Gyms that already own weight plates want a low row on which people train their back without a weight stack. The product is a plate-loaded, iso-lateral low row: a seated rowing machine with a chest support, where each hand moves its own load. Users range from beginners to strong lifters. They row with both hands or one, and the idle hand then needs something to hold. Each user sets the seat alone. Spare plates are kept on the machine.

It stands indoors on a hard floor in a staffed gym, in use up to 14 hours a day, and meets sweat, disinfectant and knocks from iron plates. It goes in through ordinary doors and is put together on site. Professional-use testing will follow ISO 20957-1 and -2.

| Need | Target or limit |
|---|---|
| Volume | 300 a year |
| Works cost, without plates | at most €1,400 |
| Floor space, seat in any position | 2,000 × 1,750 mm |
| Mass without plates | at most 200 kg |
| Door on the way in | 900 mm clear |
| User | up to 135 kg |
| Plates per hand | up to 135 kg |
| Spare plates stored | at least 350 kg |
| Plate size | bore 50 to 51 mm, diameter up to 450 mm |
| Hand travel | at least 600 mm |
| Hand force from the plates | at most 0.8 of their weight, and felt from the start |
| Grips | 28 to 35 mm across, at least 130 mm long |
| Seat height range | at least 170 mm, in steps of 25 mm or less |
| Seat release | one hand, at most 60 N |
| Finger gap, moving grips to stored plates | at least 25 mm |

# The design

**What the loads come to**

A 135 kg user or plate load weighs 1,324 N. I design the seat and each loading horn for 1,500 N, and each of four storage horns for 1,000 N. If the hand feels 0.72 of the plates, two hands pull 2 × 1,075 = 2,150 N and the chest pad pushes back as much. I take 2,400 N there.

**Getting resistance at the first centimetre**

A cable could lift a plate carriage. At one to one the hand feels the full plate weight, over the 0.8 limit. A two-to-one pulley gives 0.5, but each side then needs guide rods, pulleys and a cable that wears. A swinging arm needs one pivot, which suits the cost limit.

A straight arm hanging from that pivot fails differently. With the horn 557 mm down the limb that carries the grip, the plates start almost under the pivot and the hand feels next to nothing.

So the arm is a V. The grips hang about 775 mm below the pivot and the horn sits at the elbow, 544 mm behind it. The plates give 544/777 = 0.70 of their weight at the start, 0.72 at 13° and 0.61 at 44°, where the hand has moved 600 mm. A 400 mm grip radius would need 86° for that travel and lift the hand about 390 mm; this one lifts it about 245 mm. The pivot stands at 1,410 mm. Each arm swings in a plane splayed 12°, so the hands part as they come back.

**An arm that is worst loaded at rest**

Gravity returns the arm until its lower limb meets a rubber stop on the upright. The stop's force acts 280 mm from the pivot, so it is 1,500 × 544/280 = 2.9 kN. It bends the elbow: 2.92 kN × 510 mm / 14,400 mm³ = 103 MPa in a 100 × 50 × 3 tube, before counting the welded cheeks and wrap. A load set down suddenly can double that to about 207 MPa. This is close to S235's yield, so the arm tube is S355.

The middle of the loading sleeve lies 300 mm outboard of the arm. Two 6206 bearings 94 mm apart take the tilt: 1,500 × 300/94 = 4.8 kN, plus half the 4.1 kN that plates and stop put on the pivot, so at most 6.9 kN at rest. Their static rating is about 11 kN, which a doubled landing, at 13.8 kN, would pass briefly, so they must grow or the landing soften before that is tested. An arm let go at 44° lands harder still, at 1,324 N × 0.41 m = 543 J, and one let go at 60°, the latest that the upper stop called for below may catch it, brings 1,324 N × 0.53 m = 702 J. The elbow yields at about 2.9 × 355/103 = 10 kN on the stop, so this takes at least 702/10 = 70 mm of travel, and the rubber is 48 mm thick. A damper must slow the arm over that travel or more before it meets the rubber, with bearings and elbow sized for what it passes on. The C45 shaft stands still, held by a flat in the inner pivot plate. A spacer between the inner rings takes the clamping, so the balls don't. The housing is bored in one pass after welding, because welding would pull two separate seats out of line.

**Horns and hands**

The horn core is a solid 41 mm S355 bar. With the load at mid-sleeve it sees 1,500 × 227 / 6,770 = 50 MPa at the socket. It tilts up 5°, so plates creep inward, and still rises about 3° at 50° of swing. HDPE sleeves 49 mm across clear a 50 mm bore and keep iron off the steel.

The handlebars are 25 mm S355 bar. If one outer grip takes all 1,075 N, its upper bend sees 81 MPa of bending and 46 MPa of torsion, together √(81² + 3 × 46²) = 114 MPa. Aluminium grips bring them to 31 mm. A fixed grip under the centre post serves the idle hand.

**A frame that passes the door and the scales**

One welded frame, 1,801 × 1,435 mm at the feet, won't pass a 900 mm door. I bolt together two rails, two crossmembers, two uprights and a post; each group stays under 700 mm in one direction.

Each upright has a straight leg for the storage horns and an S-shaped leg that carries the stop and ties into the head. The frame uses about 12.3 m of 100 × 50 × 2.5 tube. A 4 mm wall would add some 40 kg and break the mass limit. The thin wall can't take bolt clamping, so crush tubes are welded through it at most joints where bolts cross it.

**Finger room beside the stored plates**

An upper storage horn on a flange of its own, below the crosspiece's joint, would be 251 mm from the resting handlebar's centre. Less 12.5 mm of bar and a 225 mm plate radius, a 450 mm plate would leave only 13 mm, and nothing would keep such plates on the lower horns. So one long plate carries each upper horn and backs the crosspiece's bolts, and the lower of these holds both. The horn then sits 40 mm further up the leg and 280 mm from the bar. A 450 mm plate leaves 43 mm, or about 36 mm when a load is set down suddenly.

**A seat that the sitter locks**

A spring pin in a drilled post needs one hand on its knob while the other hunts for a hole. I use a pawl on a toothed acetal track; the seat ratchets up when lifted.

The carriage runs on three acetal rollers round the post. The pawl is a strut at 45°, whose nose must swing down and out of its tooth, so the seat has to rise 6 mm first. The sitter's weight therefore holds it shut. Teeth 20 mm apart give eleven positions over 200 mm of post. The post stands at 72°, so that is 190 mm of height in 19 mm steps. An extension spring carries part of the empty seat's weight but never all of it, so the seat stays on its ledge.

**Making 300 a year**

- Tubes are sawn, bent and drilled in jigs, which asks for straights to clamp and holes away from bends. One outside section serves frame and arms, which saves tooling.
- Plates are laser-cut from stock thicknesses. Castings would need patterns for a few hundred pieces a year.
- The carriage, treads and elbow wraps are cut and folded.
- Weldments are MIG-welded and powder-coated, with seats and threads masked.
- Shafts, caps and grips are turned. Tracks are milled, and rollers turned, from acetal.
- Rubber and foam are moulded, and the same buffer ring serves all six horns. The seat guard is vacuum-formed ABS.
- Bearings, bushes, circlips, tube plugs and fasteners are bought.

**Putting it together**

1. Bolt the crossmembers between the rails, then fit the treads.
2. Screw on the uprights, with their rubber stops.
3. Add the post with its tracks, then the upper storage horns, which share the crosspiece's bolts, then the chest pad.
4. Bring each arm in from the side and hang it on three M12 bolts. Add the inner plate and nuts, then the other horns.
5. Put the carriage, with lever and near roller, round the post. Add the other two rollers, the spring, the guard and the seat pad.

**Check against the brief**

| Target | Verdict |
|---|---|
| Volume | met: no process needs more than 300 a year |
| Cost | not costed, so parts and labour must be priced before release; served by the lever arms, one tube section, laser-cut plates and shared horn parts |
| Floor space | met: about 1,820 mm with the seat lowest, about 1,580 mm over the horns |
| Mass | to be tested: I aimed at 167.5 kg, the pieces add up to an estimated 182 kg, without the damper and upper stops, which must fit in the 18 kg left |
| Door | met, taken apart |
| User, plates per hand | to be tested; designed for 1,500 N each |
| Storage | room met: even of rubber-coated 20 kg plates some 45 mm thick, each 223 mm sleeve takes five, the last standing 2 mm past its end, so 4 × 5 × 20 = 400 kg; strength to be tested, designed for 4 × 1,000 N |
| Plate size | met: 49 mm sleeves, and room for 450 mm plates on all six horns |
| Hand travel | met: 600 mm needs 44°, and the arm swings freely past 50° |
| Hand force | met: 0.70 at the start and 0.72 at most with the hand at mid-grip; 0.79 at the very top of the inner grip |
| Grips | met: 31 mm across, 150 and 175 mm long |
| Seat range | met: 190 mm in 19 mm steps |
| Seat release | missed under a sitter, at an estimated 300 N for 135 kg; 19 to 31 N with the seat empty |
| Finger gap | met with 450 mm plates: 43 mm, an estimated 36 mm when a load is set down suddenly; open for an arm let go, until its damper is sized |
| Use 14 hours a day | not shown: the fatigue life of the welds, above all at the arm's elbow, where S355 does no better than S235, has to be worked out |
| Sweat, disinfectant, knocks | not shown: coats, plastics, covers and the blackened springs are to be tested against them |
| ISO 20957 | to be tested |

A strong pull beats the stiff release, and a latch that opened under a sitter would drop them. So the lever must work the pawl through a spring that gives way between 31 and 60 N at the hand. Two other weak spots remain. The horns reach about 75 mm beyond the feet on each side, where people walk. They keep within the 1,750 mm allowed and can't be cut back by that much: seven rubber-coated 20 kg plates, some 45 mm thick, fill 315 mm of the 361 mm sleeve. The manual's floor plan keeps the aisle clear of them. And there is no upper stop: the user's reach ends the pull, but someone standing who pushes an arm past about 103° will see it fall forward onto the leg's cap. A rubber stop on each upright, its strength still to be worked out, must catch it between 50° and 60°, while the horn still rises about 2.5°.

I have yet to put three changes to the machine (seat lever, damped landing and upper stop) into the model that follows, and all three hold up its release.

design.py (build123d, millimetres) builds the pieces and their assembly, and ends with product, the parts list, where each made piece names the folder of its shop programs. Its other words: bodies: what moves as one, the first standing still; joins: how the copies of a body hold; joints: a tree, each at 0 in the pose drawn; after: joints that move first; holds_by: the pair that keeps a setting, or hand, or load; loose: taken away before the rest moves; stops: copies that meet at the end of a range; couples: gears, screws, belts and cables; springs: their two ends; order: each copy with the way it comes from, and how far; show: about six seconds of the product at work; seat: steadied by a rider; carries: the load of its use; yearly: how many are made in a year; spec: the ratings, loads, sizes and flows of such a product. Part 1 of 2:

FILE: design.py
"""Plate-loaded iso-lateral low row. The sitter faces +y; x is to the sitter's right."""
import math

from build123d import *


SIDES = (1, -1)  # right, left
LOW, HIGH = (Align.CENTER, Align.CENTER, Align.MIN), (Align.CENTER, Align.CENTER, Align.MAX)
X, Y, Z = Vector(1, 0, 0), Vector(0, 1, 0), Vector(0, 0, 1)


def ray(length, angle):
    return (X * length).rotate(Axis.Z, angle)


def meet(p, angle_p, q, angle_q):
    """Where two lines of the XY plane cross."""
    across = ray(1, angle_q + 90)
    return p + ray((q - p).dot(across) / ray(1, angle_p).dot(across), angle_p)


def along(point, heading):
    return Plane(point, z_dir=heading).location


# Frame tube, plates and bolt holes
TUBE_W, TUBE_H, TUBE_R, BEND_R = 100, 50, 6, 120
WALL, ARM_WALL = 2.5, 3
PLATE_T, FLANGE_T, CAP_T = 6, 8, 3
BOLT_PITCH, BOLT_HOLE, VENT = 165, 13, 10
CRUSH_D, CRUSH_HOLE, CRUSH_CHAMFER = 18, 18.25, 1  # welded in and dressed flush, so that bolts clamp solid metal
BACKING, CROSS_FLANGE, FOOT_FLANGE = (200, 45), (200, 50), (210, 100)
CORE_HOLE, CORE_PAST = {5: 4.2, 8: 6.8, 10: 8.5, 12: 10.2}, 6  # tap drills, and how far they go past the thread
TRIM, WASTE = 3, 50  # bent tube is this much longer before an end is milled: plain, or with a hold-down screw

# Base. Each side of the machine stands in a plane splayed from the centre line; u runs forward in it from the pivot
PIVOT_X, PIVOT_Y, PIVOT_Z, SPLAY = 180, 772, 1410, 12
FOOT, FOOT_R, FOOT_H, FOOT_RIM, FOOT_HOLE_AT = 160, 25, 11, 5, 55
RAIL_Z, RAIL_TOP, DECK = FOOT_H + TUBE_H / 2, FOOT_H + TUBE_H, FOOT_H + TUBE_H + FLANGE_T
RAIL_R, RAIL_MITRE, RAIL_SHORT = 250, 30, 7  # a rail ends RAIL_SHORT before the middle of its foot
RAIL_ENDS = ((-265, -60, 765), (440, 57, 295))  # u of the bend, heading from it, distance to the foot
CLOSING, CLOSING_R = (110, 66), 12
INSERT_D, INSERT_L, INSERT_TAP = 20, 51, 26
SHORT_CROSS_U, LONG_FLANGE_SHIFT = 60, 8
TREAD_L, TREAD_W, TREAD_H, TREAD_T, TREAD_R, TREAD_X, TREAD_PITCH = 250, 106, 25, 2, 3, 240, 166
RIVET_NUT_HOLE, RIVET_NUT_HEAD = 11, 12  # the head is sunk flush, so that the tread lies on the tube

# Upright, in (u, z)
LEG_FOOT, LEG_ANGLE, LEG_L = Vector(248, DECK), 96, 1302
S_FOOT, S_LOWER, S_MIDDLE, S_TOP = Vector(-128, DECK), 68.5, 137, 12
PIVOT = Vector(0, PIVOT_Z)
S_HEAD_BOLT = PIVOT + (12, -95)
HEAD_BOLTS_AT, CROSSPIECE_AT, STORAGE_AT = (1278, 1220), 1072, (932, 330)  # along the straight leg; the upper horn shares a crosspiece bolt
HEAD_OUTLINE = ((-12, -76), (130, -47), (150, -146), (56, -156), (0, -120))
PIVOT_OUTLINE, PIVOT_NOSE, PIVOT_T = ((-4, -123), (52, -163), (157, -150), (137, -43)), 38, 10
STOP_L, STOP_W, STOP_H, STOP_AT = 130, 80, 48, 265  # rubber of 70 Shore A
STOP_PLATE, STOP_PITCH, STOP_FLOOR, STOP_WELL = (140, TUBE_W - 2 * TUBE_R), 70, 12, 27

# Pivot: two 6206 bearings, 30 x 62 x 16, on a fixed shaft
HEAD_W = TUBE_W + 2 * FLANGE_T
SHAFT_D, SHAFT_L, SHAFT_FLAT, SHAFT_FLAT_AT, SHAFT_TAP = 29.98, 134, 12.5, 57, 24  # g6 for the bearings
PIVOT_BEARING, SHAFT_HOLE, RING_D, RING_T, SPACER = (30, 62, 16), 30.4, 40, 3, (38, 31)
HOUSING_D, HOUSING_SEAT, HOUSING_L = 76, 61.97, HEAD_W - 2 * RING_T  # one N7 bore takes both bearings
BORE_CLIP_GROOVE, BORE_CLIP_SLOT, BORE_CLIP_T = 65, 2.15, 2  # DIN 472 62 x 2
BORE_CLIP_AT = (PIVOT_BEARING[2], PIVOT_BEARING[2] + 0.5)  # from each end; the second bearing floats
DOME_D, DOME_H, DOME_RIM, DOME_TOP = 54, 10.6, 2.5, 30

# Arm, about the pivot
ARM_UPPER, ARM_LOWER_L, HORN_BACK = 191, 785, 36
WRAP_T, WRAP_LAP, CHEEK_OUT, CHEEK_TIP = 3, 10, 47, 4
SOCKET_D, SOCKET_BORE, SOCKET_END, SOCKET_SCREW_AT, SPOT_D, SPOT_DEEP = 60, 41.5, 73, 61, 18, 1.5
BOSS_D, BOSS_BORE, BOSS_L, BOSS_COPE = 48.3, 25.25, 112, 6
BAR_D, BAR_R, BAR_START, BAR_TAP = 25, 40, 5, 20
OUTER_REACH, OUTER_DROP, OUTER_LEAN, OUTER_COLLAR = 255, 132, 14, 50
INNER_REACH, INNER_BEND, INNER_LEAN, INNER_COLLAR = 139, 108, 33, 57
GRIP_D, GRIP_BORE, SHORT_GRIP, LONG_GRIP, GRIP_PITCH, GRIP_GROOVE = 31, 25.4, 150, 175, 25, (2, 1)
COLLAR_D, COLLAR_L, END_CAP_D, END_CAP_L, END_CAP_DEEP, GRIP_LIP, SET_SCREW_AT = 40, 18, 43, 26, 12, 33, 5

# Horns: 49 sleeves for Olympic plates with a 50 bore; both loading horns tilt up alike, so that plates stay on
CORE_D, SLEEVE_D, SLEEVE_BORE, LOADING_L, STORAGE_L = 41, 49, 40.9, 361, 223  # the sleeves are warmed and driven on
HORN_TILT, HORN_KNEE, HORN_COLLAR_AT, HORN_COLLAR_D = 5, 79, 6, 70
BUFFER_D, BUFFER_L = 76, 25
HORN_CAP_L, HORN_CAP_TIP, HORN_CAP_WELL = 25, 40, (25, 15)
HORN_L = HORN_COLLAR_AT + PIVOT_T + BUFFER_L + LOADING_L  # from the knee
HORN_TAPS = (38, 26)  # at the spigot, at the tip
STORAGE_FLANGE, STORAGE_PITCH, STORAGE_LEAD_IN = (155, 55), 115, 2.5
STORAGE_WALL, STORAGE_KNURL = 3.5, 60  # the knurl bites into the sleeve
PLUG_HEAD, PLUG_L, PLUG_RIBS = 5, 18, 4
WEIGHTS, WEIGHT_BORE = {"Large plate": (400, 32), "Small plate": (320, 23)}, 50.4

# Centre post; s runs up it from its foot, t away from the sitter
POST_ANGLE, POST_TOP, POST_RISE = 72, 6, -15  # its end meets the crosspiece below the middle
CHEST_AT, CHEST_PITCH = 810, 100
FIXED_BAR_BACK, FIXED_COLLAR = 165, 10  # the bar is welded into both walls
LUG_AT, LUG_W, LUG_HOLE, LUG_BRIDGE = 825, 32, 16, 8  # between the chest pad's screws
PIN_D, PIN_AT, PIN_SLEEVE, PIN_SLEEVE_BORE = 10, 181, (18, 19), 9.9  # the pin is knurled under its sleeves
TRACK_AT, TRACK_L, TRACK_W, TRACK_LAND, TRACK_T, TRACK_BLOCK, TRACK_PITCH = 350, 400, 107, 8, 14.5, 22, 374
TRACK_LIP, TRACK_LIP_R, TRACK_CHANNEL = 4.5, 4, TUBE_W + 0.2
TEETH_W, TEETH_R, TOOTH_PITCH, TOOTH_DEEP, TOOTH_FLOOR, TEETH, TEETH_BELOW = 60, 6, 20, 6, 10, 17, 5

# Seat carriage, in (t, s), with s from the near roller and t from the post's middle
SEAT_AT, SEAT_TILT, SEAT_NOSE = 360, 6, Vector(-56, 57)
CARRIAGE_IN, CARRIAGE_L, CARRIAGE_R, CARRIAGE_TAIL = 117, 255, 8, 32
CHEEK_STEP, CHEEK_TOE, CHEEK_EAR = ((-122, -22), (-122, -52)), (90, -98), (90, 116)
SIGHT_HOLE, SIGHT_D, NOTCH = (9, 2), 25, (0, -78)
ROLLER_L, ROLLER_FLANGE, ROLLER_TREAD, ROLLER_WAIST, ROLLER_BORE, ROLLER_SEAT = 113.5, (60, 3), (48, 25), 34, 26, 14.5
ROLLER_BEARING, ROLLER_FIT = (17, 40, 12), 39.92  # 6203, shut in between a shoulder and a circlip
AXLE_D, AXLE_BORE, AXLE_L = 16.98, 12.4, CARRIAGE_IN - 0.5  # the bolts, at 35 Nm, draw the cheeks onto the axles
CHEEK_HOLE, CHEEK_SLOT = 12.2, (15.5, 12.5)  # the loaded rollers bear on their bolts; the lower one takes up the play in a slot
ROLLER_T = TUBE_H / 2 + TRACK_LAND + ROLLER_TREAD[0] / 2
ROLLERS = {"near roller": (-ROLLER_T, 0), "upper roller": (ROLLER_T, 40), "lower roller": (ROLLER_T, -55)}
ANCHOR, ANCHOR_D, ANCHOR_WALL = (70, 86), 16, 2.7
SPRING_D, SPRING_WIRE, SPRING_FREE = 31.5, 2.5, 240
SPRING_FOOT = (ANCHOR_D + SPRING_WIRE) / 2 + 0.1  # one hook passes under the anchor sleeve, the other over the lug's bridge
SPRING_L = LUG_AT + PLATE_T + 2 - SEAT_AT - ANCHOR[1] + SPRING_FOOT
LEVER, LEVER_SHAFT_D, LEVER_SHAFT_L = Vector(-88, -32), 11.96, 136
HUB_D, HUB_L, HUB_BORE, HUB_SEAT, BUSH, BUSH_FIT = 25, 110, 13, 9, (12, 18, 12, 24, 3), 18  # H7 seats
ROD_D, ROD_R, ROD_L, ROD_SKEW, ROD_HANDLE, LEVER_GRIP = 14, 21, 238, 10, 96, (19, 70)
PAWL_W, PAWL_ANGLE, PAWL_NOSE, PAWL_LIFT = 56, -45, 2.5, 6  # the seat must rise by PAWL_LIFT to let the pawl out
LEVER_FREE, LEVER_SWING, LEVER_STOP_W, LEVER_STOP_Y = 12, 16, 70, -150  # the stop leaves finger room under the seat
COIL_WIRE, COIL_R, COIL_PITCH, COIL_TURNS, COIL_X, COIL_HOOK, COIL_HOOK_R = 3, 15.5, 3.3, 5, 50, 19, 6
CLIPS = {17: (16.2, 3.8, 2.3), 12: (11.5, 3.3, 1.8)}  # DIN 471: groove, lug, back
CLIP_T, CLIP_SLOT = 1, 1.1

# Pads: at each end the half width and y of the corners and the y of the arc; then the corners' radius and the height
SEAT_PAD = ((94, -16, 5), (132, -298, -318), 35, 55)
CHEST_PAD = ((100, 104, 140), (100, -104, -140), 25, 70)
PAD_EDGE = 12
BOARD_T, COVER_T, SEAT_SCREWS, FOAM_POCKET = 18, 1, (-70, -230), (40, 6)
HEM, BACK_T, STAPLE_PITCH, STAPLE = 15, 2, 50, (12.8, 10, 0.65, 0.95)  # staple 80/10: crown, leg, wire
TEE_NUT_HOLE, TEE_NUT_T, PILOT, TEE_NUT_SCREWS = 12.5, 2, 3.2, [ray(13, a) for a in (0, 120, 240)]

# Seat guard: a deck with a turned-down rim, outlined like a pad, and a hood over the carriage's ears
GUARD, GUARD_R, GUARD_DRAFT = ((100, 186, 208), (122, -112, -116), 35, 15), 6, 4
HOOD_W, HOOD_H, HOOD_START, HOOD_CREST, HOOD_END, HOOD_R = 182, 35.2, 14, 105, 170, 14
GUARD_SLOT, GUARD_SLOT_R = ((66, -122), (66, 2), (57, 14), (57, 116), (21, 116), (21, 153)), 6  # past carriage, tracks and spring
GUARD_T, GUARD_HOLE, GUARD_SCREWS = 3, 5.5, ((74, -48), (78, -88))


# Places worked out from the sizes
def in_plan(u, w=0):
    """A point of the right side in plan; w is outward."""
    return Vector(PIVOT_X, PIVOT_Y) + ray(u, 90 + SPLAY) + ray(w, SPLAY)


def on_leg(length):
    return LEG_FOOT + ray(length, LEG_ANGLE)


def on_post(s, t=0):
    return Vector(0, DECK) + ray(s, POST_ANGLE) + ray(t, POST_ANGLE - 90)


def on_cheek(point):
    """A carriage point (t, s), measured along and off the seat's plane."""
    return (Vector(point) - SEAT_NOSE).rotate(Axis.Z, -SEAT_TILT)


def mirrored(point, k):
    return Vector(k * point.X, point.Y, point.Z)


FEET = [in_plan(u) + ray(length, heading) for u, heading, length in RAIL_ENDS]
RAIL_HEADING = RAIL_ENDS[0][1]
LONG_CROSS_END = meet(FEET[0] + ray(TUBE_W / 2 + FLANGE_T, RAIL_HEADING - 90), RAIL_HEADING, Vector(), 0)
SHORT_CROSS_END = in_plan(SHORT_CROSS_U, -TUBE_W / 2 - FLANGE_T)
CROSS_JOINTS = (  # the middle of each flange's inner face, and its outward heading
    (LONG_CROSS_END - ray(LONG_FLANGE_SHIFT, RAIL_HEADING), RAIL_HEADING + 90), (SHORT_CROSS_END, SPLAY))
CROSSPIECE_END = in_plan(on_leg(CROSSPIECE_AT).X, -TUBE_W / 2 - FLANGE_T) + Z * on_leg(CROSSPIECE_AT).Y
POST_END = Vector(CROSSPIECE_END.Y, CROSSPIECE_END.Z) + ray(-TUBE_H / 2, POST_TOP) + ray(POST_RISE, POST_TOP + 90)

# The S leg's lower bend touches the straight leg
S_CENTRE = meet(S_FOOT + ray(BEND_R, S_LOWER + 90), S_LOWER, LEG_FOOT + ray(BEND_R + TUBE_H, LEG_ANGLE + 90), LEG_ANGLE)
S_KNEE = meet(S_FOOT, S_LOWER, S_CENTRE + ray(BEND_R, S_MIDDLE - 90), S_MIDDLE)
S_END = meet(S_HEAD_BOLT, S_TOP, LEG_FOOT + ray(TUBE_H / 2, LEG_ANGLE + 90), LEG_ANGLE)
HEAD_BOLTS = [S_HEAD_BOLT - PIVOT, *(on_leg(at) - PIVOT for at in HEAD_BOLTS_AT)]
STOP_MIDDLE = S_KNEE + ray(STOP_AT, S_MIDDLE)

# The arm's lower limb lies on the rubber stop, with a plate on each tube
ELBOW = meet(Vector(), ARM_UPPER, S_KNEE - PIVOT + ray(TUBE_H + STOP_H + 2 * PLATE_T, S_MIDDLE + 90), S_MIDDLE)
ELBOW_HALF, ELBOW_AXIS = (ARM_UPPER - S_MIDDLE) / 2, (ARM_UPPER + S_MIDDLE) / 2 - 180
HORN = ELBOW + ray(HORN_BACK, ELBOW_AXIS)
HANDLE = ELBOW - ray(ARM_LOWER_L, S_MIDDLE)
WRAP_R = TUBE_H / 2 + HORN_BACK * math.sin(math.radians(ELBOW_HALF))
WRAP_LEG = BEND_R / math.tan(math.radians(ELBOW_HALF)) - HORN_BACK * math.cos(math.radians(ELBOW_HALF)) + WRAP_LAP
CHEEK_IN = CHEEK_OUT - PLATE_T

# The pawl is a strut whose nose lies in the corner between a tooth's ledge and floor
TOOTH_ROOT = meet(LEVER + ray(FLANGE_T / 2 - PAWL_NOSE, PAWL_ANGLE + 90), PAWL_ANGLE, X * (TOOTH_DEEP - TRACK_T - TUBE_H / 2), 90)
PAWL_REACH = (TOOTH_ROOT - LEVER).dot(ray(1, PAWL_ANGLE))
TOOTH_PLACES = [SEAT_AT + TOOTH_ROOT.Y - TRACK_AT + (i - TEETH_BELOW) * TOOTH_PITCH for i in range(TEETH)]
CARRIAGE_OUT = CARRIAGE_IN + 2 * PLATE_T
AXLE_CLIP, LEVER_CLIP = ROLLER_L / 2 - ROLLER_SEAT + ROLLER_BEARING[2] + 0.2, CARRIAGE_OUT / 2 + 0.4  # with end play

# Centre lines of the bent pieces
S_PATH = [S_FOOT - ray(WASTE, S_LOWER), S_KNEE, meet(S_KNEE, S_MIDDLE, S_END, S_TOP), S_END + ray(2 * TRIM, S_TOP)]
POST_PATH = [on_post(-WASTE), meet(on_post(0), POST_ANGLE, POST_END, POST_TOP), POST_END]
ARM_PATH = [ray(math.sqrt(HOUSING_D**2 - TUBE_H**2) / 2 + 1, ARM_UPPER), ELBOW, HANDLE + ray(BOSS_COPE, S_MIDDLE)]
HORN_PATH = [X * -CHEEK_IN, X * HORN_KNEE, X * HORN_KNEE + ray(HORN_L, HORN_TILT)]
OUTER_PATH = [X * BAR_START, X * OUTER_REACH, Vector(OUTER_REACH, OUTER_DROP),
              Vector(OUTER_REACH - OUTER_COLLAR - COLLAR_L - LONG_GRIP - END_CAP_DEEP, OUTER_DROP)]
INNER_PATH = [X * BAR_START, X * INNER_REACH, X * INNER_REACH + ray(INNER_COLLAR + COLLAR_L + SHORT_GRIP + END_CAP_DEEP, INNER_BEND)]
ROD_PATH = [ray(HUB_SEAT, 90 + ROD_SKEW), ray(ROD_L, 90 + ROD_SKEW), ray(ROD_L, 90 + ROD_SKEW) + X * ROD_HANDLE]
FIXED_BAR_AT, FIXED_BAR_L = POST_END - ray(FIXED_BAR_BACK, POST_TOP), TUBE_H + FIXED_COLLAR + COLLAR_L + SHORT_GRIP + END_CAP_DEEP


def rail_path(k):
    ends = [foot + ray(TRIM - RAIL_SHORT, heading) for foot, (_, heading, _) in zip(FEET, RAIL_ENDS)]
    return [mirrored(p, k) for p in (ends[0], in_plan(RAIL_ENDS[0][0]), in_plan(RAIL_ENDS[1][0]), ends[1])]


def pair(pitch):
    return -pitch / 2, pitch / 2


# Holes drilled in a jig: (mouth, direction, diameter, depth)
def through(middle, way, d, size):
    return middle - way * size / 2, way, d, size


def insert_holes(points):
    """An insert goes in from below and butts against the top wall."""
    return [hole for p in points for hole in ((p - Z * TUBE_H / 2, Z, INSERT_D + 0.2, WALL), (p + Z * TUBE_H / 2, -Z, BOLT_HOLE, WALL))]


RAIL_INSERTS = [in_plan(foot.X + d) for foot in (S_FOOT, LEG_FOOT) for d in pair(BOLT_PITCH)]
TREAD_SCREWS = [k * TREAD_X + d for k in SIDES for d in pair(TREAD_PITCH)]
LONG_CROSS_HOLES = insert_holes([X * d for d in pair(BOLT_PITCH)])
RIVET_NUT_HOLES = [(Vector(x, 0, TUBE_H / 2), -Z, RIVET_NUT_HOLE, WALL) for x in TREAD_SCREWS]
LEG_HOLES = [through(X * at, Z, BOLT_HOLE, TUBE_W) for at in HEAD_BOLTS_AT] + [through(X * at, Z, CRUSH_HOLE, TUBE_W) for at in sorted({
    *(CROSSPIECE_AT + d for d in pair(BOLT_PITCH)), *(at + d for at in STORAGE_AT for d in pair(STORAGE_PITCH))})]  # the shared hole once
S_VENTS = [S_HEAD_BOLT + ray(d, S_TOP) for d in (30, 60)]  # under the head plates
S_HOLES = [through(S_HEAD_BOLT, Z, BOLT_HOLE, TUBE_W), *(through(p, Z, 8, TUBE_W) for p in S_VENTS),
           *(through(STOP_MIDDLE + ray(d, S_MIDDLE), ray(1, S_MIDDLE + 90), CRUSH_HOLE, TUBE_H) for d in pair(STOP_PITCH))]
POST_HOLES = [through(on_post(PIN_AT), Z, PIN_D + 0.3, TUBE_W), through(FIXED_BAR_AT, ray(1, POST_TOP + 90), BAR_D + 0.25, TUBE_H),
              *(through(on_post(TRACK_AT + at), ray(1, POST_ANGLE - 90), 9, TUBE_H) for at in pair(TRACK_PITCH)),
              *(through(on_post(CHEST_AT + d), ray(1, POST_ANGLE - 90), CRUSH_HOLE, TUBE_H) for d in pair(CHEST_PITCH))]
ARM_COPES = [through(Vector(), Z, HOUSING_D, TUBE_W), through(HANDLE, Z, BOSS_D, TUBE_W)]
SOCKET_HOLES = [hole for k in SIDES for mouth in [Vector(k * SOCKET_D / 2, 0, SOCKET_SCREW_AT)]
                for hole in ((mouth, X * -k, SPOT_D, SPOT_DEEP), (mouth, X * -k, 9, SOCKET_D / 4))]
CHEEK_HOLES = [through(Vector(0, p.X, p.Y), X, CHEEK_HOLE, CARRIAGE_OUT)
               for p in map(on_cheek, (ROLLERS["near roller"], ROLLERS["upper roller"], LEVER))]
ROD_SEAT = (ray(HUB_D / 2 + 2, 90 + ROD_SKEW).rotate(Axis.Y, 90), ray(-1, 90 + ROD_SKEW).rotate(Axis.Y, 90), ROD_D + 0.2, HUB_D / 2 + 2 - HUB_SEAT)


def rail_holes(k):
    bolts = [through(at + ray(FLANGE_T + TUBE_W / 2, out) + ray(d, out + 90), ray(1, out), CRUSH_HOLE, TUBE_W)
             for at, out in CROSS_JOINTS for d in pair(BOLT_PITCH)]
    return [(mirrored(at, k), mirrored(way, k), d, depth) for at, way, d, depth in insert_holes(RAIL_INSERTS) + bolts]


# Features that many pieces share
def drill(holes):
    for mouth, way, d, depth in holes:
        with Locations(Plane(mouth, z_dir=way)):
            Cylinder(d / 2, depth, align=LOW, mode=Mode.SUBTRACT)


def tap(mouth, way, m, depth):
    """A blind thread over its core hole, which ends in the drill's point."""
    drill([(mouth, way, m, depth)])
    r, end = CORE_HOLE[m] / 2, depth + CORE_PAST
    add(along(mouth, way) * turned((0, 0), (r, 0), (r, end), (0, end + 0.6 * r)), mode=Mode.SUBTRACT)

def round_holes(d, *points):
    with Locations(*points):
        Circle(d / 2, mode=Mode.SUBTRACT)


def box_section(width, height, wall=WALL):
    RectangleRounded(width, height, TUBE_R)
    RectangleRounded(width - 2 * wall, height - 2 * wall, TUBE_R - wall, mode=Mode.SUBTRACT)


def bent(path, radius, d=None, section=(TUBE_W, TUBE_H)):
    """Round bar of diameter d, or frame tube, bent in the XY plane."""
    with BuildPart() as stock:
        with BuildLine():
            FilletPolyline(*path, radius=radius)
        with BuildSketch(Plane(path[0], x_dir=Z, z_dir=path[1] - path[0])):
            Circle(d / 2) if d else box_section(*section)
        sweep()
    return stock.part


def mitred(half, normal, section=(TUBE_W, TUBE_H)):
    """Frame tube along x; its +x end is cut square to normal, and the other end likewise mirrored."""
    with BuildPart() as tube:
        with BuildSketch(Plane.YZ):
            box_section(*section)
        extrude(amount=half + TUBE_W, both=True)
        for k in SIDES:
            split(bisect_by=Plane(X * k * half, z_dir=mirrored(normal, k)), keep=Keep.BOTTOM)
    return tube.part

def sleeve(d, bore, length, start=0):
    with BuildPart() as tube:
        with BuildSketch(Plane.XY.offset(start)):
            Circle(d / 2)
            Circle(bore / 2, mode=Mode.SUBTRACT)
        extrude(amount=length)
    return tube.part


def turned(*profile):
    """A body turned about z from points (r, z)."""
    with BuildPart() as body:
        with BuildSketch(Plane.XZ):
            Polygon(*profile, align=None)
        revolve(axis=Axis.Z)
    return body.part


def rims(part, d):
    """The round edges of that diameter on both end faces."""
    levels = part.edges().filter_by(GeomType.CIRCLE).group_by(Axis.Z)
    return [e for e in levels[0] + levels[-1] if abs(e.radius - d / 2) < 0.01]


def countersink(top, m):
    """Seat for an ISO 10642 head, 2.24 d across."""
    with Locations((0, 0, top)):
        CounterSinkHole(m / 2 + 0.5, 1.12 * m, counter_sink_angle=90)


def bolt_plate(size, thick, pitch=BOLT_PITCH, vent=VENT):
    with BuildPart() as plate:
        with BuildSketch():
            RectangleRounded(*size, 5)
            round_holes(BOLT_HOLE, *[(d, 0) for d in pair(pitch)])
            if vent:
                round_holes(vent, (0, 0))
        extrude(amount=thick)
    return plate.part


# Base
def make_rail(k):
    with BuildPart() as rail:
        add(bent(rail_path(k), RAIL_R, section=(TUBE_H, TUBE_W)))
        for foot, (_, heading, _) in zip(FEET, RAIL_ENDS):
            toe = foot - ray(RAIL_SHORT, heading) - Z * TUBE_H / 2
            slope = ray(1, heading) + Z * math.tan(math.radians(RAIL_MITRE))
            split(bisect_by=Plane(mirrored(toe, k), z_dir=mirrored(slope, k)), keep=Keep.BOTTOM)
        drill(rail_holes(k))
    return rail.part


def make_right_rail():
    return make_rail(1)


def make_left_rail():
    return make_rail(-1)


def make_foot_plate():
    with BuildPart() as plate:
        with BuildSketch():
            RectangleRounded(FOOT - 2 * FOOT_RIM, FOOT - 2 * FOOT_RIM, FOOT_R - FOOT_RIM)
            round_holes(BOLT_HOLE, (FOOT_HOLE_AT, FOOT_HOLE_AT))  # for a floor anchor
        extrude(amount=PLATE_T)
    return plate.part


def make_rubber_foot():
    with BuildPart() as foot:
        with BuildSketch():
            RectangleRounded(FOOT, FOOT, FOOT_R)
            round_holes(BOLT_HOLE, (FOOT_HOLE_AT, FOOT_HOLE_AT))
        extrude(amount=FOOT_H)
        with BuildSketch(Plane.XY.offset(FOOT_H)):  # the rim is stretched over the foot plate
            RectangleRounded(FOOT - 2 * FOOT_RIM - 3, FOOT - 2 * FOOT_RIM - 3, FOOT_R - FOOT_RIM - 1.5)
        extrude(amount=-PLATE_T, mode=Mode.SUBTRACT)
    return foot.part


def make_closing_plate():
    with BuildPart() as plate:
        with BuildSketch() as outline:
            Rectangle(*CLOSING, align=(Align.CENTER, Align.MIN))
            fillet(outline.vertices().group_by(Axis.Y)[-1], CLOSING_R)
            fillet(outline.vertices().group_by(Axis.Y)[0], 3)
        extrude(amount=PLATE_T)
    return plate.part


def make_thread_insert():
    with BuildPart() as insert:
        Cylinder(INSERT_D / 2, INSERT_L, align=HIGH)
        chamfer(rims(insert, INSERT_D)[-1], 0.5)
        tap(Vector(), -Z, 12, INSERT_TAP)
    return insert.part


def crush_tube(length):
    with BuildPart() as tube:
        add(sleeve(CRUSH_D, BOLT_HOLE, length))
        chamfer(rims(tube, CRUSH_D), CRUSH_CHAMFER)  # for the weld
    return tube.part


def make_long_crush_tube():
    return crush_tube(TUBE_W)


def make_short_crush_tube():
    return crush_tube(TUBE_H)


def make_backing_plate():
    return bolt_plate(BACKING, PLATE_T, vent=None)


def make_cross_flange():
    return bolt_plate(CROSS_FLANGE, FLANGE_T)


def make_foot_flange():
    return bolt_plate(FOOT_FLANGE, FLANGE_T)


def make_long_crossmember():
    with BuildPart() as tube:
        add(mitred(LONG_CROSS_END.X, ray(1, RAIL_HEADING + 90)))
        drill(LONG_CROSS_HOLES)
        with Locations(*[mouth for mouth, *_ in RIVET_NUT_HOLES]):
            CounterSinkHole(RIVET_NUT_HOLE / 2, RIVET_NUT_HEAD / 2, WALL, counter_sink_angle=90)
    return tube.part


def make_short_crossmember():
    return mitred(SHORT_CROSS_END.X, ray(1, SPLAY))


def channel(width, height, thick, radius):
    """Section of a folded U that opens downward, its top at y = 0."""
    with BuildSketch() as section:
        for inset, mode in ((0, Mode.ADD), (thick, Mode.SUBTRACT)):
            with Locations((0, -2 * height)):
                RectangleRounded(width - 2 * inset, 4 * height - 2 * inset, radius + thick - inset, mode=mode)
        Rectangle(width, height, align=(Align.CENTER, Align.MAX), mode=Mode.INTERSECT)
    return section.sketch


def make_tread():
    with BuildPart() as tread:
        with BuildSketch(Plane.YZ):
            add(channel(TREAD_W, TREAD_H, TREAD_T, TREAD_R))
        extrude(amount=TREAD_L / 2, both=True)
        drill([(X * d, -Z, 9, TREAD_T) for d in pair(TREAD_PITCH)])  # button heads, as 2 mm takes no countersink
    return tread.part


# Upright
def make_straight_leg():
    with BuildPart() as leg:
        with BuildSketch(Plane.YZ.offset(LEG_L)):
            box_section(TUBE_H, TUBE_W)
        extrude(amount=-LEG_L - TUBE_H)
        split(bisect_by=Plane((0, 0, 0), z_dir=ray(1, 90 - LEG_ANGLE)))
        drill(LEG_HOLES)
    return leg.part


def make_s_leg():
    with BuildPart() as leg:
        add(bent(S_PATH, BEND_R))
        split(bisect_by=Plane(S_FOOT, z_dir=Y))
        with Locations(Pos(S_END) * Rot(0, 0, LEG_ANGLE - 90)):
            Box(TUBE_H, 2 * TUBE_H, TUBE_W, align=(Align.MIN, Align.CENTER, Align.CENTER), mode=Mode.SUBTRACT)
        drill(S_HOLES)
    return leg.part


def make_leg_cap():
    with BuildPart() as cap:
        with BuildSketch():
            RectangleRounded(TUBE_W - WALL, TUBE_H - WALL, TUBE_R - WALL / 2)
        extrude(amount=CAP_T)
    return cap.part


def make_head_plate():
    with BuildPart() as plate:
        with BuildSketch() as outline:
            Polygon(*HEAD_OUTLINE[::-1], align=None)
            fillet(outline.vertices(), 10)
            round_holes(BOLT_HOLE, *HEAD_BOLTS)
        extrude(amount=FLANGE_T)
    return plate.part


def pivot_plate(flat):
    with BuildPart() as plate:
        with BuildSketch() as outline:
            first, last = Vector(PIVOT_OUTLINE[0]), Vector(PIVOT_OUTLINE[-1])
            ends = [ray(PIVOT_NOSE, math.degrees(math.atan2(p.Y, p.X) + k * math.acos(PIVOT_NOSE / p.length))) for p, k in ((first, -1), (last, 1))]
            with BuildLine():
                FilletPolyline(ends[0], *PIVOT_OUTLINE, ends[1], radius=12)
                RadiusArc(ends[1], ends[0], -PIVOT_NOSE)
            make_face()
            round_holes(BOLT_HOLE, *HEAD_BOLTS)
            round_holes(SHAFT_HOLE, (0, 0))
            if flat:  # keeps the shaft from turning
                with Locations((0, -SHAFT_FLAT - 0.3)):
                    Rectangle(SHAFT_D, SHAFT_D / 2, align=(Align.CENTER, Align.MAX))
        extrude(amount=PIVOT_T)
    return plate.part


def make_outer_pivot_plate():
    return pivot_plate(flat=False)


def make_inner_pivot_plate():
    return pivot_plate(flat=True)


def make_stop_plate():
    """Spreads the stop's load to the tube's side walls; on the arm, its holes take plug welds."""
    return bolt_plate(STOP_PLATE, PLATE_T, STOP_PITCH, vent=None)


def make_rubber_stop():
    with BuildPart() as stop:
        with BuildSketch():
            RectangleRounded(STOP_L, STOP_W, 12)
        extrude(amount=STOP_H, taper=3)
        fillet(stop.edges().group_by(Axis.Z)[-1], 4)
        with Locations(*[(d, 0, STOP_H) for d in pair(STOP_PITCH)]):
            CounterBoreHole(BOLT_HOLE / 2, STOP_WELL / 2, STOP_H - STOP_FLOOR)
        with BuildSketch():  # cored from below to cure evenly
            RectangleRounded(STOP_WELL - 5, STOP_W - 2 * STOP_FLOOR, 5)
        extrude(amount=STOP_H - STOP_FLOOR, taper=2, mode=Mode.SUBTRACT)
    return stop.part


# Pivot and arm
def make_pivot_shaft():
    with BuildPart() as shaft:
        Cylinder(SHAFT_D / 2, SHAFT_L)
        chamfer(rims(shaft, SHAFT_D), 1)
        with Locations((0, -SHAFT_FLAT, -SHAFT_FLAT_AT)):
            Box(SHAFT_D, SHAFT_D, SHAFT_D, align=(Align.CENTER, Align.MAX, Align.MAX), mode=Mode.SUBTRACT)
        for k in SIDES:
            tap(Z * k * SHAFT_L / 2, Z * -k, 12, SHAFT_TAP)
    return shaft.part


def make_spacer_ring():  # the inner one is picked in thickness to bring the stack to its head's width
    return sleeve(RING_D, SHAFT_HOLE, RING_T)


def make_bearing_spacer():
    """Between the inner rings: the shaft's screws clamp through it, and not through the balls."""
    length = HOUSING_L - 2 * PIVOT_BEARING[2]
    return sleeve(*SPACER, length, -length / 2)


def make_domed_cap():
    with BuildPart() as cap:
        with BuildSketch(Plane.XZ):
            with BuildLine():
                Polyline((DOME_TOP / 2, DOME_H), (0, DOME_H), (0, 0), (DOME_D / 2, 0), (DOME_D / 2, DOME_RIM))
                RadiusArc((DOME_D / 2, DOME_RIM), (DOME_TOP / 2, DOME_H), -DOME_D / 2)
            make_face()
        revolve(axis=Axis.Z)
        countersink(DOME_H, 12)
    return cap.part


def make_bearing_housing():
    with BuildPart() as housing:
        add(sleeve(HOUSING_D, HOUSING_SEAT, HOUSING_L, -HOUSING_L / 2))
        chamfer(rims(housing, HOUSING_SEAT), 0.8)
        drill([(Z * k * (HOUSING_L / 2 - at), Z * -k, BORE_CLIP_GROOVE, BORE_CLIP_SLOT) for k, at in zip(SIDES, BORE_CLIP_AT)])
    return housing.part


def make_arm_tube():
    with BuildPart() as arm:
        add(bent(ARM_PATH, BEND_R, section=(TUBE_W, TUBE_H, ARM_WALL)))
        drill(ARM_COPES)
    return arm.part


def elbow_outline(radius, leg):
    """A round nose about the horn with a straight along each limb; x points into the elbow."""
    flank = ray(radius, 90 + ELBOW_HALF)
    tip = flank + ray(leg, ELBOW_HALF)
    with BuildSketch() as outline:
        with BuildLine():
            Polyline(flank, tip, (tip.X, -tip.Y), (flank.X, -flank.Y))
            ThreePointArc((flank.X, -flank.Y), (-radius, 0), flank)
        make_face()
    return outline.sketch


def make_elbow_wrap():
    flank = ray(WRAP_R + WRAP_T / 2, 90 + ELBOW_HALF)
    tip = flank + ray(WRAP_LEG, ELBOW_HALF)
    with BuildPart() as wrap:
        with BuildLine():
            Line(tip, flank)
            ThreePointArc(flank, (-flank.length, 0), (flank.X, -flank.Y))
            Line((flank.X, -flank.Y), (tip.X, -tip.Y))
        with BuildSketch(Plane(tip, x_dir=Z, z_dir=flank - tip)):
            Rectangle(TUBE_W, WRAP_T)
        sweep()
    return wrap.part


def elbow_cheek(hole):
    outside = BEND_R + TUBE_H / 2
    with BuildPart() as cheek:
        with BuildSketch():
            add(elbow_outline(WRAP_R, WRAP_LEG - WRAP_LAP - math.sqrt(2 * outside * CHEEK_TIP)))
            round_holes(2 * outside, (BEND_R / math.sin(math.radians(ELBOW_HALF)) - HORN_BACK, 0))
            round_holes(hole, (0, 0))
        extrude(amount=PLATE_T)
    return cheek.part


def make_inner_cheek():
    return elbow_cheek(BOLT_HOLE)


def make_outer_cheek():
    return elbow_cheek(SOCKET_D + 0.4)


def make_horn_socket():
    with BuildPart() as socket:
        add(sleeve(SOCKET_D, SOCKET_BORE, CHEEK_IN + SOCKET_END, -CHEEK_IN))
        chamfer(rims(socket, SOCKET_BORE)[-1], 1)
        drill(SOCKET_HOLES)
    return socket.part


def make_handle_boss():
    return sleeve(BOSS_D, BOSS_BORE, BOSS_L, -BOSS_L / 2)


def handlebar(path):
    with BuildPart() as bar:
        add(bent(path, BAR_R, BAR_D))
        tap(path[-1], (path[-2] - path[-1]).normalized(), 10, BAR_TAP)
    return bar.part


def make_outer_handlebar():
    return handlebar(OUTER_PATH)


def make_inner_handlebar():
    return handlebar(INNER_PATH)


def make_fixed_bar():
    with BuildPart() as bar:
        Cylinder(BAR_D / 2, FIXED_BAR_L, align=LOW)
        tap(Z * FIXED_BAR_L, -Z, 10, BAR_TAP)
    return bar.part


def grip_grooves(length):
    return list(range(GRIP_PITCH, length, GRIP_PITCH))


def grip(length):
    width, deep = GRIP_GROOVE
    with BuildPart() as tube:
        add(sleeve(GRIP_D, GRIP_BORE, length))
        for z in grip_grooves(length):
            add(sleeve(GRIP_D, GRIP_D - 2 * deep, width, z - width / 2), mode=Mode.SUBTRACT)
    return tube.part


def make_short_grip():
    return grip(SHORT_GRIP)


def make_long_grip():
    return grip(LONG_GRIP)


def make_grip_collar():
    with BuildPart() as collar:
        add(turned((GRIP_BORE / 2, 0), (COLLAR_D / 2, 0), (COLLAR_D / 2, 2 * SET_SCREW_AT), (GRIP_LIP / 2, COLLAR_L), (GRIP_BORE / 2, COLLAR_L)))
        drill([through(Z * SET_SCREW_AT, Y, 5, COLLAR_D)])  # two M5 set screws
    return collar.part


def make_grip_cap():
    with BuildPart() as cap:
        add(turned((0, 0), (GRIP_LIP / 2, 0), (END_CAP_D / 2, END_CAP_L - 10), (END_CAP_D / 2, END_CAP_L), (0, END_CAP_L)))
        fillet(rims(cap, END_CAP_D), 5)
        drill([(Vector(), Z, GRIP_BORE, END_CAP_DEEP)])
        countersink(END_CAP_L, 10)
    return cap.part


# Horns
def make_horn_core():
    with BuildPart() as core:
        add(bent(HORN_PATH, BEND_R, CORE_D))
        tap(HORN_PATH[0], X, 12, HORN_TAPS[0])
        tap(HORN_PATH[-1], ray(-1, HORN_TILT), 12, HORN_TAPS[1])
        drill([through(X * SOCKET_SCREW_AT, Z, 8, CORE_D)])  # M8 from both sides; level, on the neutral axis
    return core.part


def make_horn_collar():
    return sleeve(HORN_COLLAR_D, CORE_D + 0.4, PIVOT_T)


def make_buffer_ring():
    with BuildPart() as ring:
        add(sleeve(BUFFER_D, CORE_D, BUFFER_L))
        fillet(rims(ring, BUFFER_D), 3)
        chamfer(rims(ring, CORE_D)[0], 5)  # clears the weld
    return ring.part


def make_loading_sleeve():
    return sleeve(SLEEVE_D, SLEEVE_BORE, LOADING_L)


def make_storage_sleeve():
    with BuildPart() as tube:
        add(sleeve(SLEEVE_D, SLEEVE_BORE, STORAGE_L))
        chamfer(rims(tube, SLEEVE_D), STORAGE_LEAD_IN)
    return tube.part


def make_horn_cap():
    with BuildPart() as cap:
        add(turned((0, 0), (SLEEVE_D / 2, 0), (SLEEVE_D / 2, HORN_CAP_L - 15), (HORN_CAP_TIP / 2, HORN_CAP_L), (0, HORN_CAP_L)))
        fillet(rims(cap, HORN_CAP_TIP), 2)
        with Locations((0, 0, HORN_CAP_L)):
            CounterBoreHole(BOLT_HOLE / 2, HORN_CAP_WELL[0] / 2, HORN_CAP_WELL[1])
    return cap.part


def make_storage_flange():
    return bolt_plate(STORAGE_FLANGE, FLANGE_T, STORAGE_PITCH)


def make_upper_storage_plate():
    """Carries an upper horn, at the origin, and backs the crosspiece's bolts; x runs up the leg."""
    bolts = [pair(STORAGE_PITCH)[0], *(CROSSPIECE_AT - STORAGE_AT[0] + d for d in pair(BOLT_PITCH))]
    with BuildPart() as plate:
        with BuildSketch():
            with Locations(((bolts[0] + bolts[-1]) / 2, 0)):
                RectangleRounded(STORAGE_FLANGE[0] + BOLT_PITCH, STORAGE_FLANGE[1], 5)
            round_holes(BOLT_HOLE, *[(d, 0) for d in bolts])
            round_holes(VENT, (0, 0))
        extrude(amount=FLANGE_T)
    return plate.part


def make_storage_core():
    return sleeve(CORE_D, CORE_D - 2 * STORAGE_WALL, BUFFER_L + STORAGE_L)


# Centre post
CROSSPIECE_CUT = ray(1, SPLAY).rotate(Axis.X, -POST_TOP)


def make_post():
    with BuildPart() as post:
        add(bent(POST_PATH, BEND_R))
        split(bisect_by=Plane(on_post(0), z_dir=Y))
        drill(POST_HOLES)
    return post.part


def make_crosspiece():
    return mitred(CROSSPIECE_END.X, CROSSPIECE_CUT, (TUBE_H, TUBE_W))


def make_spring_lug():
    with BuildPart() as lug:
        with BuildSketch() as outline:
            reach = ANCHOR[0] - TUBE_H / 2 + LUG_BRIDGE / 2
            Rectangle(reach, LUG_W, align=(Align.MIN, Align.CENTER))
            fillet(outline.vertices().group_by(Axis.X)[-1], 12)
            round_holes(LUG_HOLE, (reach - LUG_BRIDGE - LUG_HOLE / 2, 0))
        extrude(amount=PLATE_T)
    return lug.part


def make_stop_pin():
    with BuildPart() as pin:
        Cylinder(PIN_D / 2, TUBE_W + 2 * (PIN_SLEEVE[1] + WALL))
    return pin.part

def make_stop_sleeve():
    return sleeve(PIN_SLEEVE[0], PIN_SLEEVE_BORE, PIN_SLEEVE[1])

def track(toothed):
    with BuildPart() as plate:
        with Locations(Z * TRACK_T):
            Box(TRACK_L, TRACK_W, TRACK_T + TRACK_LIP, align=HIGH)
        with BuildSketch(Plane.YZ):  # the lips locate it on the post
            RectangleRounded(TRACK_CHANNEL, TUBE_H, TRACK_LIP_R, align=(Align.CENTER, Align.MAX))
        extrude(amount=TRACK_L / 2, both=True, mode=Mode.SUBTRACT)
        with BuildSketch(Plane.XY.offset(TRACK_T)) as lands:
            Rectangle(TRACK_L - 2 * TRACK_BLOCK, 2 * TRACK_W)
            if toothed:
                Rectangle(TRACK_L, TEETH_W, mode=Mode.SUBTRACT)
                fillet(lands.vertices(), TEETH_R)
        extrude(amount=TRACK_LAND - TRACK_T, mode=Mode.SUBTRACT)
        if toothed:
            with BuildSketch(Plane.XZ):  # a square ledge, on which the sitter's weight locks the pawl, a floor and a ramp
                with Locations(*[(x, TRACK_T) for x in TOOTH_PLACES]):
                    Polygon((0, 0), (0, -TOOTH_DEEP), (TOOTH_FLOOR, -TOOTH_DEEP), (TOOTH_FLOOR + TOOTH_DEEP, 0), align=None)
            extrude(amount=TRACK_W / 2, both=True, mode=Mode.SUBTRACT)
        drill([(X * at, Z, 9, TRACK_T) for at in pair(TRACK_PITCH)])
    return plate.part


def make_toothed_track():
    return track(toothed=True)


def make_plain_track():
    return track(toothed=False)


# Seat carriage
FOLD = CARRIAGE_R + PLATE_T


def carriage_cheek():
    """One side of the carriage below its fold; x runs along the seat's plane."""
    relief, ear, toe = Vector(10, -FOLD - PLATE_T), on_cheek(CHEEK_EAR), on_cheek(CHEEK_TOE)
    tail, steps = (-CARRIAGE_L, -CARRIAGE_TAIL), [on_cheek(p) for p in CHEEK_STEP]
    with BuildSketch() as cheek:
        Polygon((-CARRIAGE_L, -FOLD), tail, *steps, toe, ear, relief, (0, relief.Y), (0, -FOLD), align=None)
        for corner, radius in ((toe, 30), (ear, 18), (steps[0], 4), (steps[1], 6), (relief, 4), (Y * relief.Y, 3), (tail, 5)):
            fillet(cheek.vertices().sort_by_distance(corner)[0], radius)
        with Locations(on_cheek(ROLLERS["lower roller"])):
            SlotOverall(*CHEEK_SLOT, rotation=-SEAT_TILT, mode=Mode.SUBTRACT)
        round_holes(11, on_cheek(ANCHOR))
        round_holes(SIGHT_D, on_cheek(SIGHT_HOLE))
        with Locations(on_cheek(Vector(NOTCH) - Y * 10)):  # lands on the stop sleeve
            SlotCenterToCenter(20, PIN_SLEEVE[0] + 1, rotation=90 - SEAT_TILT, mode=Mode.SUBTRACT)
    return cheek.sketch


def make_carriage():
    with BuildPart() as carriage:
        with BuildSketch(Plane.XZ):
            add(channel(CARRIAGE_OUT, FOLD, PLATE_T, CARRIAGE_R))
        extrude(amount=CARRIAGE_L)
        for x in (CARRIAGE_IN / 2, -CARRIAGE_OUT / 2):
            with BuildSketch(Plane.YZ.offset(x)):
                add(carriage_cheek())
            extrude(amount=PLATE_T, dir=X)
        drill([(Y * y, -Z, 11, PLATE_T) for y in SEAT_SCREWS])
        drill(CHEEK_HOLES)
    return carriage.part


def make_roller():
    (flange, rim), (tread, wide), end = ROLLER_FLANGE, ROLLER_TREAD, ROLLER_L / 2
    with BuildPart() as roller:
        add(turned((ROLLER_BORE / 2, 0), (ROLLER_WAIST / 2, 0), (ROLLER_WAIST / 2, end - wide), (tread / 2, end - wide),
                   (tread / 2, end - rim), (flange / 2, end - rim), (flange / 2, end), (ROLLER_BORE / 2, end)))
        drill([(Z * end, -Z, ROLLER_FIT, ROLLER_SEAT)])
        chamfer(rims(roller, ROLLER_FIT), 0.8)
        mirror(about=Plane.XY)
    return roller.part


def grooved_shaft(d, length, clip_at, size):
    with BuildPart() as shaft:
        Cylinder(d / 2, length)
        chamfer(rims(shaft, d), 0.5)
        for start in (clip_at, -clip_at - CLIP_SLOT):  # DIN 471 grooves
            add(sleeve(d, CLIPS[size][0], CLIP_SLOT, start), mode=Mode.SUBTRACT)
    return shaft.part


def make_roller_axle():
    with BuildPart() as axle:
        add(grooved_shaft(AXLE_D, AXLE_L, AXLE_CLIP, 17))
        Hole(AXLE_BORE / 2)
    return axle.part


def make_anchor_sleeve():
    return sleeve(ANCHOR_D, ANCHOR_D - 2 * ANCHOR_WALL, AXLE_L, -AXLE_L / 2)


def make_lift_spring():  # a counterbalance: it pulls less than the empty seat weighs, so the pawl stays on its ledge
    r = (SPRING_D - SPRING_WIRE) / 2
    with BuildPart() as spring:
        add(sleeve(SPRING_D, SPRING_D - 2 * SPRING_WIRE, SPRING_L / 2 - 2 * r, 2 * r))  # the coils
        with BuildLine(Plane.XZ):  # a hook
            shank = Line((r, 2 * r + SPRING_WIRE), (r, r))
            JernArc(shank @ 1, shank % 1, r, -180)
        with BuildSketch(Plane((r, 0, 2 * r + SPRING_WIRE))):
            Circle(SPRING_WIRE / 2 - 0.01)
        sweep()
        split(bisect_by=Plane.XY)  # the hooks are drawn only as far as the fitted length
        mirror(about=Plane.XY.offset(SPRING_L / 2))
    return spring.part


def make_lever_shaft():
    return grooved_shaft(LEVER_SHAFT_D, LEVER_SHAFT_L, LEVER_CLIP, 12)


def make_lever_hub():
    with BuildPart() as hub:
        add(sleeve(HUB_D, HUB_BORE, HUB_L, -HUB_L / 2))
        drill([(Z * k * HUB_L / 2, Z * -k, BUSH_FIT, BUSH[2]) for k in SIDES])
        chamfer(rims(hub, BUSH_FIT), 0.5)
        drill([ROD_SEAT])
    return hub.part


def make_lever_rod():
    return bent(ROD_PATH, ROD_R, ROD_D)


def make_lever_grip():
    d, length = LEVER_GRIP
    with BuildPart() as cover:
        Cylinder(d / 2, length, align=LOW)
        fillet(rims(cover, d)[-1], 4)
        drill([(Vector(), Z, ROD_D - 0.5, length - 3)])
    return cover.part


def make_lever_stop():
    hub, rise = on_cheek(LEVER), math.radians(LEVER_SWING + SEAT_TILT + POST_ANGLE - 90)
    rod_top = hub.Y + (hub.X - LEVER_STOP_Y) * math.tan(rise) + ROD_D / 2 / math.cos(rise)
    with BuildPart() as tab:
        with BuildSketch() as outline:
            Rectangle(LEVER_STOP_W, -rod_top - PLATE_T, align=(Align.CENTER, Align.MAX))
            fillet(outline.vertices().group_by(Axis.Y)[0], 5)
        extrude(amount=PLATE_T)
    return tab.part


def make_pawl():
    top = FLANGE_T / 2
    with BuildPart() as pawl:
        with BuildSketch(Plane.XZ):  # the nose has a face for the tooth's ledge and one for its floor
            Polygon((HUB_D / 2, -top), (PAWL_REACH - FLANGE_T + PAWL_NOSE, -top), (PAWL_REACH, top - PAWL_NOSE),
                    (PAWL_REACH - PAWL_NOSE, top), (HUB_D / 2, top), align=None)
        extrude(amount=PAWL_W / 2, both=True)
    return pawl.part


def coil_legs():
    """About the lever's axis: where each leg leaves the coil (an angle) and where it hooks on, under the cheek and under the pawl."""
    step, tail = Vector(CHEEK_STEP[0]), Vector(-CARRIAGE_L, -CARRIAGE_TAIL).rotate(Axis.Z, SEAT_TILT) + SEAT_NOSE
    edge = (tail - step).normalized()
    hooks = (step - LEVER + edge * 12 + edge.rotate(Axis.Z, 90) * COIL_WIRE / 2,
             ray(40, PAWL_ANGLE) + ray((FLANGE_T + COIL_WIRE) / 2, PAWL_ANGLE - 90))
    return [(math.degrees(math.atan2(p.Y, p.X) - k * math.acos(COIL_R / p.length)), p) for p, k in zip(hooks, SIDES)]


def make_lever_spring():
    (start, cheek), (end, pawl) = coil_legs()
    turns = COIL_TURNS + (start - end) / 360
    top, bottom = Z * COIL_X, Z * (COIL_X - turns * COIL_PITCH)
    with BuildPart() as spring:
        add(sleeve(2 * COIL_R + COIL_WIRE, 2 * COIL_R - COIL_WIRE, top.Z - bottom.Z + COIL_WIRE, bottom.Z - COIL_WIRE / 2))  # the coils
        for angle, hook, level, k in ((start, cheek, top, 1), (end, pawl, bottom, -1)):
            root = ray(COIL_R, angle) + level
            with BuildLine():
                FilletPolyline(root, hook + level, hook + level + Z * k * COIL_HOOK, radius=COIL_HOOK_R)
            with BuildSketch(Plane(root, z_dir=hook + level - root)):
                Circle(COIL_WIRE / 2 - 0.01)
            sweep()
    return spring.part


# Pads
def pad_outline(pad, inset=0):
    (w0, y0, tip0), (w1, y1, tip1), corner, _ = pad
    with BuildSketch() as outline:
        with BuildLine():
            ThreePointArc((w0, y0), (0, tip0), (-w0, y0))
            Line((-w0, y0), (-w1, y1))
            ThreePointArc((-w1, y1), (0, tip1), (w1, y1))
            Line((w1, y1), (w0, y0))
        make_face()
        fillet(outline.vertices(), corner)
        if inset:
            offset(amount=-inset)
    return outline.sketch


def pad_body(pad, inset):
    """The board's underside lies at z = 0."""
    with BuildPart() as body:
        with BuildSketch(Plane.XY.offset(inset - COVER_T)):
            add(pad_outline(pad, inset))
        extrude(amount=pad[3] - 2 * inset)
        fillet(body.edges().group_by(Axis.Z)[-1], PAD_EDGE - inset)
    return body.part


def pad_board(pad, screws, pilots=()):
    with BuildPart() as board:
        extrude(pad_outline(pad, COVER_T), BOARD_T, dir=Z)
        drill([(Y * y, Z, TEE_NUT_HOLE, BOARD_T) for y in screws])
        drill([(p, Z, PILOT, BOARD_T) for p in (*pilots, *(Y * y + p for y in screws for p in TEE_NUT_SCREWS))])
    return board.part


def pad_foam(pad, screws):
    with BuildPart() as foam:
        add(pad_body(pad, COVER_T))
        split(bisect_by=Plane.XY.offset(BOARD_T))
        drill([(Vector(0, y, BOARD_T), Z, *FOAM_POCKET) for y in screws])
    return foam.part


def pad_cover(pad):  # a sewn top and band, drawn without the seam
    with BuildPart() as cover:
        add(pad_body(pad, 0))
        add(pad_body(pad, COVER_T), mode=Mode.SUBTRACT)
        extrude(pad_outline(pad, COVER_T + HEM), COVER_T, dir=-Z, mode=Mode.SUBTRACT)  # leaves the hem under the board
    return cover.part


def pad_back(pad, screws, holes=()):
    """Covers the board inside the hem, and keeps the staples off the steel."""
    with BuildPart() as back:
        extrude(pad_outline(pad, COVER_T + HEM + 0.5), BACK_T, dir=Z)
        drill([*((Y * y, Z, TEE_NUT_HOLE, BACK_T) for y in screws), *((p, Z, GUARD_HOLE, BACK_T) for p in holes)])
    return back.part


GUARD_POINTS = [Vector(k * x, y) for k in SIDES for x, y in GUARD_SCREWS]


def make_seat_board():
    return pad_board(SEAT_PAD, SEAT_SCREWS, GUARD_POINTS)


def make_seat_foam():
    return pad_foam(SEAT_PAD, SEAT_SCREWS)


def make_seat_cover():
    return pad_cover(SEAT_PAD)


def make_seat_back():
    return pad_back(SEAT_PAD, SEAT_SCREWS, GUARD_POINTS)


def make_chest_board():
    return pad_board(CHEST_PAD, pair(CHEST_PITCH))


def make_chest_foam():
    return pad_foam(CHEST_PAD, pair(CHEST_PITCH))


def make_chest_cover():
    return pad_cover(CHEST_PAD)


def make_chest_back():
    return pad_back(CHEST_PAD, pair(CHEST_PITCH))


def guard_body(inset):
    """The guard's outside, or what lies that far inside it."""
    slope = math.degrees(math.atan2(HOOD_H, HOOD_CREST - HOOD_START))
    with BuildPart() as hood:
        with BuildSketch(Plane.XY.offset(-GUARD[3])):
            with Locations(Y * (HOOD_END - inset)):
                RectangleRounded(HOOD_W - 2 * inset, HOOD_END + 2 * HOOD_H, HOOD_R - inset, align=(Align.CENTER, Align.MAX))
        extrude(amount=GUARD[3] + HOOD_H - inset, taper=GUARD_DRAFT)
        split(bisect_by=Plane(Y * HOOD_START).rotated((slope, 0, 0)).offset(-inset), keep=Keep.BOTTOM)
        fillet(hood.edges().filter_by(Axis.X).group_by(Axis.Z)[-1].sort_by(Axis.Y)[0], HOOD_H - inset)
        fillet(hood.edges().filter_by(Axis.X).group_by(Axis.Y)[-2], GUARD_R - inset)
    with BuildPart() as body:
        with BuildSketch(Plane.XY.offset(-GUARD[3])):
            add(pad_outline(GUARD, inset))
        extrude(amount=GUARD[3] - inset, taper=GUARD_DRAFT)
        fillet(body.edges().group_by(Axis.Z)[-1], GUARD_R - inset)
        add(hood.part)
    return body.part


def guard_slot():
    with BuildLine() as edge:
        FilletPolyline(*GUARD_SLOT, *[(-x, y) for x, y in GUARD_SLOT[::-1]], radius=GUARD_SLOT_R)
    return edge.wire()
